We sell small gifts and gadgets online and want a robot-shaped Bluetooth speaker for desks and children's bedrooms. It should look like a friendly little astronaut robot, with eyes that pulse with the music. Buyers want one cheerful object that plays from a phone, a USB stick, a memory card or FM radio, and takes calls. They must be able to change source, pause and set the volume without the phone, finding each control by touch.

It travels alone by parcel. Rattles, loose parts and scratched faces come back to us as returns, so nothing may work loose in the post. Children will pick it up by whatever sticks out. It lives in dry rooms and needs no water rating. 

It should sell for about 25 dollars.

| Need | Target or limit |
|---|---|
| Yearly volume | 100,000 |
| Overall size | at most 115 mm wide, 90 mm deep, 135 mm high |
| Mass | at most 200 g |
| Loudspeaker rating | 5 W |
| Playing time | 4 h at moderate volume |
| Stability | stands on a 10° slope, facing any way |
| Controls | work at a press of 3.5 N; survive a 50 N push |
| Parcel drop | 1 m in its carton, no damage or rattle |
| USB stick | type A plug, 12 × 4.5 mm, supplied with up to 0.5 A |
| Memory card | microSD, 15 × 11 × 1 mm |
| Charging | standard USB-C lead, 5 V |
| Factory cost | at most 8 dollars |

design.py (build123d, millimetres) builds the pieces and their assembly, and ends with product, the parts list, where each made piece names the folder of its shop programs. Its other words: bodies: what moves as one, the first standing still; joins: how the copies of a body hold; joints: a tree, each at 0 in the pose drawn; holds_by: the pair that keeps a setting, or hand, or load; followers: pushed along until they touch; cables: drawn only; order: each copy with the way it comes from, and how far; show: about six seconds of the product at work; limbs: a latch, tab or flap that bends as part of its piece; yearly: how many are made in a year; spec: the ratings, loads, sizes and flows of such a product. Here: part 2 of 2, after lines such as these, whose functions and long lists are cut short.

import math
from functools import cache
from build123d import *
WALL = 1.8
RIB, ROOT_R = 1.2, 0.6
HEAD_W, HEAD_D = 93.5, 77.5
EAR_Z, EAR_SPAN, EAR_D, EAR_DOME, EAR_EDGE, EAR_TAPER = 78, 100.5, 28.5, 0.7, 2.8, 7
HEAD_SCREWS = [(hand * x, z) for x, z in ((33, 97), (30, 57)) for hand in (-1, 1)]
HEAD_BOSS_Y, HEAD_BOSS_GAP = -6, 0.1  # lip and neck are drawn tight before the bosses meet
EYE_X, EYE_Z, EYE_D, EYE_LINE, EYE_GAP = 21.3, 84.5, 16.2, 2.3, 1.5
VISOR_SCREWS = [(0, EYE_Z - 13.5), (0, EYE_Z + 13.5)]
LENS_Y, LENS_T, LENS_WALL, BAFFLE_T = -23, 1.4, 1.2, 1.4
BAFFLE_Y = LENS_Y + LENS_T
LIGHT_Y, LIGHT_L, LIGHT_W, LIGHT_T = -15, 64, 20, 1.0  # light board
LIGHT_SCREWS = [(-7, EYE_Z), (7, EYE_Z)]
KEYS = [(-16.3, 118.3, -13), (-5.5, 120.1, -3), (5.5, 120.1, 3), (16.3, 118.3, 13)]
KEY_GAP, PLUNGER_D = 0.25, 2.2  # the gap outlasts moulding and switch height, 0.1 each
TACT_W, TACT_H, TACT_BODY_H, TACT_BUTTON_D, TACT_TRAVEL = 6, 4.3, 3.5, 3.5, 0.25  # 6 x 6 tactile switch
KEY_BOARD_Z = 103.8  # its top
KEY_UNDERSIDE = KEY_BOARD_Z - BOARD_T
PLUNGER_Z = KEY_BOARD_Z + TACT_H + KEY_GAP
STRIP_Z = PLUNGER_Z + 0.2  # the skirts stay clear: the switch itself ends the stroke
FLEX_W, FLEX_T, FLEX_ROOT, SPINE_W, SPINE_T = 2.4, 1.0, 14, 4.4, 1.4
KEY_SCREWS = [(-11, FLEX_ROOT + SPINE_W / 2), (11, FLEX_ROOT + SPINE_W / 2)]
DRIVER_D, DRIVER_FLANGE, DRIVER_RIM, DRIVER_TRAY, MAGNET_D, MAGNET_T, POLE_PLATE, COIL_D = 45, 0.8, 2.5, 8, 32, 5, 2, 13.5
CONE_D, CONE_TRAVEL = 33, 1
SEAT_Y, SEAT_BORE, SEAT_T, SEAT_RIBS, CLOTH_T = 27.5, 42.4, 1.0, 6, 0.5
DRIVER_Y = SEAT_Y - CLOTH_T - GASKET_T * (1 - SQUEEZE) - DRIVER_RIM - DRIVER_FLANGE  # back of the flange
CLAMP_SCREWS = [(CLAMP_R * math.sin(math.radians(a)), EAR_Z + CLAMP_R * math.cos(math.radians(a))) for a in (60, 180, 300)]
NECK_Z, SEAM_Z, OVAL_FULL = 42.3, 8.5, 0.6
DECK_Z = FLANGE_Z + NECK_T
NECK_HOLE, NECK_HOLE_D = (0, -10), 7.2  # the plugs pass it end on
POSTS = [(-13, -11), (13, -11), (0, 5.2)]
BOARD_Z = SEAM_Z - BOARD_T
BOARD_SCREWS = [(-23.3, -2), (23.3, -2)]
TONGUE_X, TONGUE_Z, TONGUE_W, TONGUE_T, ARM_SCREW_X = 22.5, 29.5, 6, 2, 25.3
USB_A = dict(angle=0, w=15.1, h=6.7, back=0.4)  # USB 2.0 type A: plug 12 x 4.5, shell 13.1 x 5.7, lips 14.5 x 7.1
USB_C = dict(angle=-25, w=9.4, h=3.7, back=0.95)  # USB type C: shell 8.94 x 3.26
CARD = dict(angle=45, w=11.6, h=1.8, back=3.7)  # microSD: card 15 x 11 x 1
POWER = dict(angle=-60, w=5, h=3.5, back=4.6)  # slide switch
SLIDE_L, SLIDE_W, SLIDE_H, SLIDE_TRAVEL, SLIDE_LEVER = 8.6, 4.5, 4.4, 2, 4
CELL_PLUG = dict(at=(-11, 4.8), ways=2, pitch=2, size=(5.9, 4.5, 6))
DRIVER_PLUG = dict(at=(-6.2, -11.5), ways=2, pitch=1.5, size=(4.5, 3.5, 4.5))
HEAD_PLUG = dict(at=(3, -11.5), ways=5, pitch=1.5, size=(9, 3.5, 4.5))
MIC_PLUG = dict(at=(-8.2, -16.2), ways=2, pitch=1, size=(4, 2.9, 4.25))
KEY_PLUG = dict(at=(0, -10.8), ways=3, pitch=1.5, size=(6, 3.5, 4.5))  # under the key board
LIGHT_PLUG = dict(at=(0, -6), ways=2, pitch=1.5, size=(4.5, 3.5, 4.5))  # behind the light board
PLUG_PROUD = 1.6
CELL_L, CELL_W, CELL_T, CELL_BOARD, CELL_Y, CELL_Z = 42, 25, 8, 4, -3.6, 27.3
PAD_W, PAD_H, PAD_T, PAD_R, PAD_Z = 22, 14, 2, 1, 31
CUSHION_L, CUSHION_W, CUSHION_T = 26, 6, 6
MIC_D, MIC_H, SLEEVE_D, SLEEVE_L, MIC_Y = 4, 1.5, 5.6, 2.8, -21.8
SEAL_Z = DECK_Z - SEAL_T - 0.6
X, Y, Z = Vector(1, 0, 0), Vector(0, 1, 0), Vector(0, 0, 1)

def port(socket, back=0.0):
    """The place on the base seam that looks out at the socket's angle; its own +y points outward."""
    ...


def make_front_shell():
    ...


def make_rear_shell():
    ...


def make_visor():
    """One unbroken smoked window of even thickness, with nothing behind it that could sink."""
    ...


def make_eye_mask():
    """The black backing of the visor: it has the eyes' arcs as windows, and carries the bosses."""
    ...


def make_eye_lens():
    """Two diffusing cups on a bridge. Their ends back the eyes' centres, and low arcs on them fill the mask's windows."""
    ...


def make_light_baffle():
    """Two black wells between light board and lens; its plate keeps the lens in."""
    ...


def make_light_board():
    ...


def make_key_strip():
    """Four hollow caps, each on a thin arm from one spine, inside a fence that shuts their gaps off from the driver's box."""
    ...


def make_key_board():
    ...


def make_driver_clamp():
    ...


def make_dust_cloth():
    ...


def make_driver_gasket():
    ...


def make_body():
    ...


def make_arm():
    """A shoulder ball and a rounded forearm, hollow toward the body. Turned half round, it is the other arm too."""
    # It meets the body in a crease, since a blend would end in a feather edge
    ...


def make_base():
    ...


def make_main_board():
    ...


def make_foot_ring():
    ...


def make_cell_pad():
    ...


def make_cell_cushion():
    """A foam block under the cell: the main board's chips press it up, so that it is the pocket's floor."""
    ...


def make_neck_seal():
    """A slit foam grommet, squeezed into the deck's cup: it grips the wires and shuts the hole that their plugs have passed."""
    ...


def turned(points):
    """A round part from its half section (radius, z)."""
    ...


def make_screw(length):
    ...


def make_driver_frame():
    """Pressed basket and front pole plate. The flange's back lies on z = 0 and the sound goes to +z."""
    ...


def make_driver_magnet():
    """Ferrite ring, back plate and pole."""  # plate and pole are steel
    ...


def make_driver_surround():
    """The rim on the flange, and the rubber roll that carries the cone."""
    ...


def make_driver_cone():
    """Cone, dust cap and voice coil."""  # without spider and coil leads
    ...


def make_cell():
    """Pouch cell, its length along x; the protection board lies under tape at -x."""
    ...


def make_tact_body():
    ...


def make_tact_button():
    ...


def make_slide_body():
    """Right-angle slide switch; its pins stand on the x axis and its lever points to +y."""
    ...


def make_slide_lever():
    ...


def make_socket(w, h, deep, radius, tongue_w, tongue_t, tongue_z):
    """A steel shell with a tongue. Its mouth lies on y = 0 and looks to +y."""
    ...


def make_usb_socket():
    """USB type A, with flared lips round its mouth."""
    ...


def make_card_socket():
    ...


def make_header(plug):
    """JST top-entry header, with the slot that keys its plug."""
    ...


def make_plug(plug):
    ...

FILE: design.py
def make_microphone():
    """The capsule's port lies on z = 0 and looks to +z."""
    with BuildPart() as capsule:
        Cylinder(MIC_D / 2, MIC_H, align=(Align.CENTER, Align.CENTER, Align.MAX))
        with Locations((-0.85, 0, -MIC_H), (0.85, 0, -MIC_H)):
            Cylinder(0.45, 0.4)
    return capsule.part


def make_mic_sleeve():
    front, r = 0.7, SLEEVE_D / 2
    return turned([(0.8, front), (r, front), (r, front - SLEEVE_L), (MIC_D / 2 - 0.4, front - SLEEVE_L), (MIC_D / 2 - 0.4, -MIC_H), (MIC_D / 2, -MIC_H), (MIC_D / 2, 0), (0.8, 0)])


def facing(x, y, z, way):
    """A place whose own +z looks along y (way 1 or -1)."""
    return Location((x, y, z), (-90 * way, 0, 0))


DRIVER_AT = facing(0, DRIVER_Y, EAR_Z, 1) * Rot(0, 0, 180)
MIC_AT = facing(0, MIC_Y + 0.7, SEAM_Z, -1)
POWER_AT = port(POWER, POWER["back"])
DOWN = (180, 0, 0)
KEY_PLUG_AT = Location((*KEY_PLUG["at"], KEY_UNDERSIDE), DOWN)
LIGHT_PLUG_AT = facing(LIGHT_PLUG["at"][0], LIGHT_Y + LIGHT_T, EYE_Z + LIGHT_PLUG["at"][1], 1)

if __name__ == "__main__":
    short_screw, long_screw, arm = make_screw(6), make_screw(8), make_arm()
    tact_body, tact_button = make_tact_body(), make_tact_button()
    assembly = Compound(children=[
        Location() * make_body(),  # Body-1
        Location() * make_base(),  # Base-1
        Location() * make_foot_ring(),  # Foot ring-1
        *[Rot(0, 0, turn) * arm for turn in (0, 180)],  # Arm
        *[Location((hand * ARM_SCREW_X, 0, TONGUE_Z - TONGUE_T / 2), DOWN) * long_screw for hand in (1, -1)],  # Arm screw
        *[Location((x, y, BOARD_Z - WALL), DOWN) * long_screw for x, y in POSTS],  # Base screw
        Pos(0, 0, BOARD_Z) * make_main_board(),  # Main board-1
        *[Pos(x, y, SEAM_Z) * short_screw for x, y in BOARD_SCREWS],  # Board screw
        port(USB_A, USB_A["back"]) * make_usb_socket(),  # USB-A socket-1
        port(USB_C, USB_C["back"]) * make_socket(8.94, 3.2, 6.9, 1.5, 6.7, 0.7, 1.6),  # USB-C socket-1
        port(CARD, CARD["back"]) * make_card_socket(),  # Card socket-1
        POWER_AT * make_slide_body(),  # Power switch-1
        POWER_AT * make_slide_lever(),  # Power lever-1
        Pos(*CELL_PLUG["at"], SEAM_Z) * make_header(CELL_PLUG),  # Cell header-1
        Pos(*CELL_PLUG["at"], SEAM_Z) * make_plug(CELL_PLUG),  # Cell plug-1
        Pos(*DRIVER_PLUG["at"], SEAM_Z) * make_header(DRIVER_PLUG),  # Driver header-1
        Pos(*DRIVER_PLUG["at"], SEAM_Z) * make_plug(DRIVER_PLUG),  # Driver plug-1
        Pos(*HEAD_PLUG["at"], SEAM_Z) * make_header(HEAD_PLUG),  # Head header-1
        Pos(*HEAD_PLUG["at"], SEAM_Z) * make_plug(HEAD_PLUG),  # Head plug-1
        Pos(*MIC_PLUG["at"], SEAM_Z) * make_header(MIC_PLUG),  # Microphone header-1
        Pos(*MIC_PLUG["at"], SEAM_Z) * make_plug(MIC_PLUG),  # Microphone plug-1
        MIC_AT * make_microphone(),  # Microphone-1
        MIC_AT * make_mic_sleeve(),  # Microphone sleeve-1
        facing(0, CELL_Y + CELL_T / 2, PAD_Z, 1) * make_cell_pad(),  # Cell pad-1
        Pos(0, CELL_Y, CELL_Z - CELL_W / 2 - CUSHION_T) * make_cell_cushion(),  # Cell cushion-1
        Pos(0, CELL_Y, CELL_Z) * make_cell(),  # Cell-1
        Pos(*NECK_HOLE, SEAL_Z) * make_neck_seal(),  # Neck seal-1
        Location() * make_front_shell(),  # Front shell-1
        Location() * make_visor(),  # Visor-1
        Location() * make_eye_mask(),  # Eye mask-1
        Location() * make_eye_lens(),  # Eye lens-1
        Location() * make_light_baffle(),  # Light baffle-1
        *[facing(x, BAFFLE_Y + BAFFLE_T, z, 1) * long_screw for x, z in VISOR_SCREWS],  # Visor screw
        facing(0, LIGHT_Y + LIGHT_T, EYE_Z, -1) * make_light_board(),  # Light board-1
        LIGHT_PLUG_AT * make_header(LIGHT_PLUG),  # Light header-1
        LIGHT_PLUG_AT * make_plug(LIGHT_PLUG),  # Light plug-1
        *[facing(x, LIGHT_Y + LIGHT_T, z, 1) * short_screw for x, z in LIGHT_SCREWS],  # Light screw
        Location() * make_rear_shell(),  # Rear shell-1
        facing(0, SEAT_Y, EAR_Z, -1) * make_dust_cloth(),  # Dust cloth-1
        facing(0, SEAT_Y - CLOTH_T, EAR_Z, -1) * make_driver_gasket(),  # Driver gasket-1
        DRIVER_AT * make_driver_frame(),  # Driver frame-1
        DRIVER_AT * make_driver_magnet(),  # Driver magnet-1
        DRIVER_AT * make_driver_surround(),  # Driver surround-1
        DRIVER_AT * make_driver_cone(),  # Driver cone-1
        facing(0, DRIVER_Y, EAR_Z, -1) * Rot(0, 0, 180) * make_driver_clamp(),  # Driver clamp-1
        *[facing(x, DRIVER_Y - WALL, z, -1) * long_screw for x, z in CLAMP_SCREWS],  # Clamp screw
        Pos(0, 0, KEY_UNDERSIDE) * make_key_board(),  # Key board-1
        KEY_PLUG_AT * make_header(KEY_PLUG),  # Key header-1
        KEY_PLUG_AT * make_plug(KEY_PLUG),  # Key plug-1
        *[Pos(x, 0, KEY_BOARD_Z) * tact_body for x, _, _ in KEYS],  # Key switch
        *[Pos(x, 0, KEY_BOARD_Z) * tact_button for x, _, _ in KEYS],  # Key switch button
        Location() * make_key_strip(),  # Key strip-1
        *[Location((x, y, KEY_UNDERSIDE), DOWN) * short_screw for x, y in KEY_SCREWS],  # Key screw
        *[facing(x, HEAD_BOSS_Y + WALL, z, 1) * long_screw for x, z in HEAD_SCREWS],  # Head screw
    ])

# ---------------------------------------------------------------- product

def moulded(folder, material="ABS", finish="white plastic"):
    return {"folder": folder, "material": material, "finish": finish}


def unit(name, material, finish, grams):
    return {"bought": name, "material": material, "finish": finish, "grams": grams}


def copies(name, count):
    return [f"{name}-{n + 1}" for n in range(count)]


def put(names, way, travel):
    return {"put": [names] if isinstance(names, str) else names, "from": list(way), "travel": travel}


def wire(d, colour, *points):
    return {"d": d, "finish": f"{colour} plastic", "through": [["figure", list(at), list(way)] for at, way in points]}


def contact(plug, number, place=None):
    """Where a wire leaves a plug, and which way; on the main board, unless a place is given."""
    place = place or Pos(*plug["at"], SEAM_Z)
    at = place * Pos((number - (plug["ways"] + 1) / 2) * plug["pitch"], 0, plug["size"][2] + PLUG_PROUD)
    return at.position, Plane(at).z_dir


def into(plug, number, place=None):
    """A wire's last point, in a plug."""
    at, way = contact(plug, number, place)
    return at, -way


def in_loom(hand, across, dy):
    """A wire's lane: a service loop in the body, up through the neck seal, and out into the head. The driver's pair keeps to the left (-1), all others to the right."""
    loop = [((10, -16.5, 19), (1, -0.1, -0.1)), ((19.5, -13, 24.5), Z), ((12.5, -16, 30.5), -X), ((3, -12, 36.5), (-0.4, 0.4, 1)),
            ((0, NECK_HOLE[1], SEAL_Z - RIB), Z), ((0, NECK_HOLE[1], DECK_Z + 1), Z), ((8, -9, 56), (1, 0.2, 0.3))]
    loop = [(Vector(hand * x, y, z), Vector(hand * u, v, w)) for (x, y, z), (u, v, w) in loop]
    return [(at + Y.cross(way).normalized() * across + Y * dy, way) for at, way in loop]


def cell_lead(number, z):
    """From the cell's protection board, in a loop behind the cell, to its plug: the base can be lifted off with the plug in."""
    return [((-CELL_L / 2, CELL_Y, z), -X), ((-26.3, 2.5, z), Y), ((-20, 12.5, z), (1, 1, 0)), ((-8, 19, z), X), ((3, 20, z), X), ((8.5, 14.5, z + 1), -Y),
            ((3, 9, z + 2), -X), ((-5, 8.8, z + 2), (-1, -0.3, -0.1)), into(CELL_PLUG, number)]


DRIVER = "full-range loudspeaker 45 x 20, 4 ohm, 5 W, with lead"
TACT = "tactile switch 6 x 6 x 4.3, surface mount, 1 N"
SLIDE = "SK-12D02 right-angle slide switch, 2 ways, 12 V 0.3 A"
MICROPHONE = "electret microphone capsule 4 x 1.5 in a rubber sleeve, -42 dB, with lead"
PH2, SH2 = "JST PH connector pair, 2 ways, 2 A", "JST SH connector pair, 2 ways, 1 A"
ZH2, ZH3, ZH5 = (f"JST ZH connector pair, {ways} ways, 1 A" for ways in (2, 3, 5))
ON_MAIN_BOARD = ["USB-A socket-1", "USB-C socket-1", "Card socket-1", "Cell header-1", "Driver header-1", "Head header-1", "Microphone header-1"]
KEY_NAMES = ["mode key", "quieter key", "play key", "louder key"]
KEY_SWING = math.degrees((KEY_GAP + TACT_TRAVEL) / FLEX_ROOT)
TERMINAL = (DRIVER_Y - DRIVER_TRAY - 1.5, EAR_Z - DRIVER_D / 2 + 4)  # y and z of the driver's tags

product = {
    "name": "Robot-shaped Bluetooth speaker",
    "yearly": 100000,
    "pieces": {
        "Front shell": moulded("front_shell"),
        "Rear shell": moulded("rear_shell"),
        "Visor": moulded("visor", "PC", "#080808 clear plastic"),
        "Eye mask": moulded("eye_mask", finish="gloss black plastic"),
        "Eye lens": moulded("eye_lens", "PC", "#46ff78 plastic"),
        "Light baffle": moulded("light_baffle", finish="black plastic"),
        "Key strip": moulded("key_strip"),
        "Driver clamp": moulded("driver_clamp", finish="black plastic"),
        "Body": moulded("body"),
        "Arm": moulded("arm"),
        "Base": moulded("base"),
        "Main board": {"folder": "main_board", "material": "FR4", "finish": "green"},
        "Key board": {"folder": "key_board", "material": "FR4", "finish": "green"},
        "Light board": {"folder": "light_board", "material": "FR4", "finish": "white"},
        "Dust cloth": {"folder": "dust_cloth", "material": "fabric", "finish": "black fabric"},
        "Driver gasket": {"folder": "driver_gasket", "material": "foam", "finish": "black foam"},
        "Foot ring": {"folder": "foot_ring", "material": "foam", "finish": "black foam"},
        "Cell pad": {"folder": "cell_pad", "material": "foam", "finish": "black foam"},
        "Cell cushion": {"folder": "cell_cushion", "material": "foam", "finish": "black foam"},
        "Neck seal": {"folder": "neck_seal", "material": "foam", "finish": "black foam"},
        "Driver frame": unit(DRIVER, "zinc steel", "zinc steel", 12),
        "Driver magnet": unit(DRIVER, "hard ferrite", "black ferrite", 26),
        "Driver surround": unit(DRIVER, "rubber", "black rubber", 1),
        "Driver cone": unit(DRIVER, "paper", "black paper", 1),
        # The thermistor works the cut-off on the cell's own protection board, so the cell has two leads.
        "Cell": unit("lithium pouch cell 802540, 3.7 V, 0.8 Ah, 8 x 25 x 42, with protection board and thermistor", "cell in aluminium foil", "aluminium", 15.5),
        "Key switch": unit(TACT, "pa6", "black plastic", 0.25),
        "Key switch button": unit(TACT, "pom", "grey plastic", 0.03),
        "Power switch": unit(SLIDE, "zinc steel", "zinc steel", 0.37),
        "Power lever": unit(SLIDE, "pom", "black plastic", 0.04),
        "USB-A socket": unit("USB 2.0 type A socket, right angle, GCT USB1046", "steel", "nickel", 1.6),
        "USB-C socket": unit("USB type C charging socket, 6 pins, 5 V 3 A", "steel", "nickel", 0.5),
        "Card socket": unit("microSD card socket, push-pull", "steel", "nickel", 0.3),
        "Cell header": unit(PH2, "pa6", "ivory plastic", 0.15),
        "Cell plug": unit(PH2, "pa6", "ivory plastic", 0.1),
        "Driver header": unit(ZH2, "pa6", "ivory plastic", 0.08),
        "Driver plug": unit(ZH2, "pa6", "ivory plastic", 0.05),
        "Head header": unit(ZH5, "pa6", "ivory plastic", 0.17),
        "Head plug": unit(ZH5, "pa6", "ivory plastic", 0.12),
        "Key header": unit(ZH3, "pa6", "ivory plastic", 0.11),
        "Key plug": unit(ZH3, "pa6", "ivory plastic", 0.07),
        "Light header": unit(ZH2, "pa6", "ivory plastic", 0.08),
        "Light plug": unit(ZH2, "pa6", "ivory plastic", 0.05),
        "Microphone header": unit(SH2, "pa6", "ivory plastic", 0.06),
        "Microphone plug": unit(SH2, "pa6", "ivory plastic", 0.03),
        "Microphone": unit(MICROPHONE, "aluminium", "aluminium", 0.05),
        "Microphone sleeve": unit(MICROPHONE, "silicone", "black rubber", 0.05),
        **{name: {"bought": "TAPPING 2x6"} for name in ("Board screw", "Light screw", "Key screw")},
        **{name: {"bought": "TAPPING 2x8"} for name in ("Arm screw", "Base screw", "Visor screw", "Clamp screw", "Head screw")},
    },
    "bodies": {
        "figure": ["Body-1"],
        "cone": ["Driver cone-1"],
        "slider": ["Power lever-1"],
        **{f"button {n + 1}": [f"Key switch button-{n + 1}"] for n in range(len(KEYS))},
    },
    "joins": [
        *[[part, "Main board-1", "solder"] for part in (*ON_MAIN_BOARD, "Power switch-1")],
        *[[part, "Key board-1", "solder"] for part in (*copies("Key switch", 4), "Key header-1")],
        ["Light header-1", "Light board-1", "solder"],
        # The head screws draw the shells onto the neck's crush ribs. The key board is wedged in the rear shell's guides.
        ["Front shell-1", "Body-1", "press"], ["Rear shell-1", "Body-1", "press"], ["Rear shell-1", "Key board-1", "press"],
        ["Eye lens-1", "Front shell-1", "press"],  # on its crush ribs
        ["Microphone sleeve-1", "Base-1", "press"],
        ["Neck seal-1", "Body-1", "press"],
        ["Visor-1", "Eye mask-1", "glue"],  # a clear film round the rim
        # Self-adhesive tape, not glue: the foam peels off the cell, and the foot ring off the base screws
        ["Cell pad-1", "Cell-1", "glue"], ["Cell cushion-1", "Cell-1", "glue"], ["Foot ring-1", "Base-1", "glue"],
        ["Dust cloth-1", "Rear shell-1", "glue"], ["Driver gasket-1", "Dust cloth-1", "glue"],
    ],
    "joints": [
        {"name": "power", "type": "slide", "on": "figure", "moves": "slider", "at": list((POWER_AT * Pos(0, 0, SLIDE_H / 2)).position),
         "axis": list(X.rotate(Axis.Z, -POWER["angle"])), "range": [0, SLIDE_TRAVEL], "holds_by": ["Power lever-1", "Power switch-1"]},
        {"name": "cone", "type": "slide", "on": "figure", "moves": "cone", "at": [0, DRIVER_Y, EAR_Z], "axis": [0, 1, 0], "range": [-CONE_TRAVEL, CONE_TRAVEL]},
        *[{"name": f"click {n + 1}", "type": "slide", "on": "figure", "moves": f"button {n + 1}", "at": [x, 0, KEY_BOARD_Z + TACT_H], "axis": [0, 0, -1],
           "range": [0, TACT_TRAVEL]} for n, (x, _, _) in enumerate(KEYS)],
    ],
    "limbs": [{"name": name, "of": "Key strip-1", "box": [[x - 4, -4, PLUNGER_Z - 0.2], [x + 4, FLEX_ROOT - 0.05, top + 2]],
               "at": [x, FLEX_ROOT, STRIP_Z + FLEX_T / 2], "axis": [1, 0, 0], "range": [0, KEY_SWING]} for name, (x, top, _) in zip(KEY_NAMES, KEYS)],
    "followers": [{"joint": f"click {n + 1}", "between": [f"Key switch button-{n + 1}", name], "toward": -1} for n, name in enumerate(KEY_NAMES)],

    # No axis has a motor. The driver's own voice coil moves its cone.
    # Rails: VBUS, 5 V 1.5 A, from the USB-C socket: 0.3 A to the charger, and the rest through a diode to the loads, which then leave the cell alone.
    #   VBAT, 3.7 V 1 A, from the cell through its plug and a 1.1 A resettable fuse.
    #   VSYS, either of these behind the transistor that the slide switch works: main chip, amplifier, eyes and step-up converter.
    #   +5V, 0.5 A, from that converter through its diode and a switch that limits the current: the USB-A socket.
    #   +3V3, 0.1 A, from the main chip: card, keys, microphone.
    # Driver: class-D amplifier with ferrite filter, 0.9 A peak, driver plug. Eyes: transistor, 35 mA, head plug 1 and 2 to light plug.
    # Keys: resistor ladder on an analogue input, head plug 3 and 4 to key plug. FM aerial: head plug 5, ending blind in the key plug.
    # Microphone: its own plug. The driver's pair is twisted, and drawn side by side
    "cables": [
        wire(1.1, "red", *cell_lead(1, 22)),
        wire(1.1, "black", *cell_lead(2, 20)),
        *[wire(1.1, colour, contact(DRIVER_PLUG, n + 1), *in_loom(-1, 1.1 * n - 0.55, -0.75), ((-20, -2, 57 + 1.2 * n), Y), ((-10, 4 - 1.4 * n, 54 + 0.6 * n), X),
               ((x - 1, 7, 57.5), (0.3, 1, 0.5)), ((x, *TERMINAL), Y)) for n, (colour, x) in enumerate((("black", -3), ("red", 3)))],
        *[wire(0.7, colour, contact(HEAD_PLUG, n + 1), *in_loom(1, 0.72 * n - 1.08, 0.2), ((19 + n, -5, 63), Z), ((11, -1, 70 + n), (-1, 0, 0.5)),
               ((2 + 1.5 * n, -1, 78), (-1, -0.6, 0.3)), into(LIGHT_PLUG, n + 1, LIGHT_PLUG_AT)) for n, colour in enumerate(("yellow", "green"))],
        *[wire(0.7, colour, contact(HEAD_PLUG, n + 3), *in_loom(1, 0.72 * n + 0.36, 0.2), ((24 + n, -5, 66), Z), ((14, -6, 81 + n), (-1, -0.1, 0.6)),
               into(KEY_PLUG, n + 2, KEY_PLUG_AT)) for n, colour in enumerate(("white", "blue"))],
        wire(0.7, "orange", contact(HEAD_PLUG, 5), *in_loom(1, 0, 0.85), ((24, 0, 62), (1, 0.2, 0.8)), ((38, 0, 80), Z), ((20, -2, 93), -X), ((-20, -2, 93), -X),
             ((-38, -3, 82), -Z), ((-26, -6, 74), X), ((-11, -8, 84), (1, -0.1, 0.8)), into(KEY_PLUG, 1, KEY_PLUG_AT)),
        *[wire(0.5, colour, ((1.7 * n - 0.85, MIC_Y + 2.4, SEAM_Z), Y), ((1.7 * n - 0.85, -16.4, SEAM_Z + 3), Z), ((-4.2, -17.5, SEAM_Z + 8 + 0.7 * n), -X), into(MIC_PLUG, 2 - n))
          for n, colour in enumerate(("red", "black"))],
    ],
    # Nothing is soldered in the figure. The loom's two small plugs go up through the neck and the driver's plug down, before the seal is laid round them.
    "order": [
        {"group": "main board", "steps": [
            {"put": ["Main board-1"]}, put(ON_MAIN_BOARD, Z, 15), put(["Power switch-1", "Power lever-1"], Z, 15)]},
        {"group": "bottom", "steps": [
            {"put": ["Base-1"]}, put("@main board", Z, 20), put(copies("Board screw", 2), Z, 15), put(["Microphone-1", "Microphone sleeve-1"], Z, 12),
            put(["Microphone plug-1", "Driver plug-1", "Head plug-1"], Z, 12), put("Cell plug-1", Z, 12)]},
        {"group": "cell", "steps": [{"put": ["Cell-1"]}, put("Cell pad-1", Y, 8), put("Cell cushion-1", -Z, 8)]},
        {"group": "keys", "steps": [
            {"put": ["Key board-1"]}, *[put([f"Key switch-{n}", f"Key switch button-{n}"], Z, 10) for n in range(1, 5)], put("Key header-1", -Z, 10),
            put("Key strip-1", Z, 15), put(copies("Key screw", 2), -Z, 12)]},
        {"group": "back", "steps": [
            {"put": ["Rear shell-1"]}, put("Dust cloth-1", -Y, 45), put("Driver gasket-1", -Y, 45),
            put(["Driver frame-1", "Driver magnet-1", "Driver surround-1", "Driver cone-1"], -Y, 45),
            put("Driver clamp-1", -Y, 45), put(copies("Clamp screw", 3), -Y, 45), put("@keys", -Y, 35)]},
        {"group": "window", "steps": [{"put": ["Eye mask-1"]}, put("Visor-1", -Y, 35)]},
        {"group": "lights", "steps": [{"put": ["Light board-1"]}, put("Light header-1", Y, 10)]},
        {"group": "face", "steps": [
            {"put": ["Front shell-1"]}, put("@window", -Y, 40), put("Eye lens-1", Y, 45), put("Light baffle-1", Y, 35),
            put(copies("Visor screw", 2), Y, 35), put("@lights", Y, 25), put(copies("Light screw", 2), Y, 25), put("Light plug-1", Y, 15)]},
        {"put": ["Body-1"]}, put("Arm-1", X, 25), put("Arm-2", -X, 25), put(copies("Arm screw", 2), -Z, 35), put("@cell", -Z, 40),
        put("@back", Y, 40), put("Neck seal-1", Z, 10), put("Key plug-1", -Z, 10), put("@face", -Y, 40), put(copies("Head screw", 4), Y, 45),
        put("@bottom", -Z, 20), put(copies("Base screw", 3), -Z, 18), put("Foot ring-1", -Z, 8),
    ],
    "show": [
        {"move": {"power": SLIDE_TRAVEL}, "seconds": 0.6}, {"light": True, "seconds": 0.5},
        *[{"move": {name: to}, "seconds": 0.3} for name in KEY_NAMES for to in (KEY_SWING, 0)],
        *[{"move": {"cone": CONE_TRAVEL * to}, "seconds": 0.25} for to in (0.5, -0.5, 1, -1, 1, -1, 1, -1, 0.5, 0)],
    ],
    # 5 W is the driver's rating, by which it is sold; one cell gives it 1.5 W clean
    "spec": {"size": [EAR_SPAN, HEAD_D, 120], "grams": 160, "volts": 3.7, "watts": 5, "run_hours": 4,
             "work": [{"drive": "power", "by": "finger", "out": "power", "travel": SLIDE_TRAVEL, "newtons": 2}],
             "loads": [{"on": "Key strip-1", "newtons": 3.5, "way": [0, 0, -1], "at": [KEYS[2][0], 0, KEYS[2][1]]}]},
}
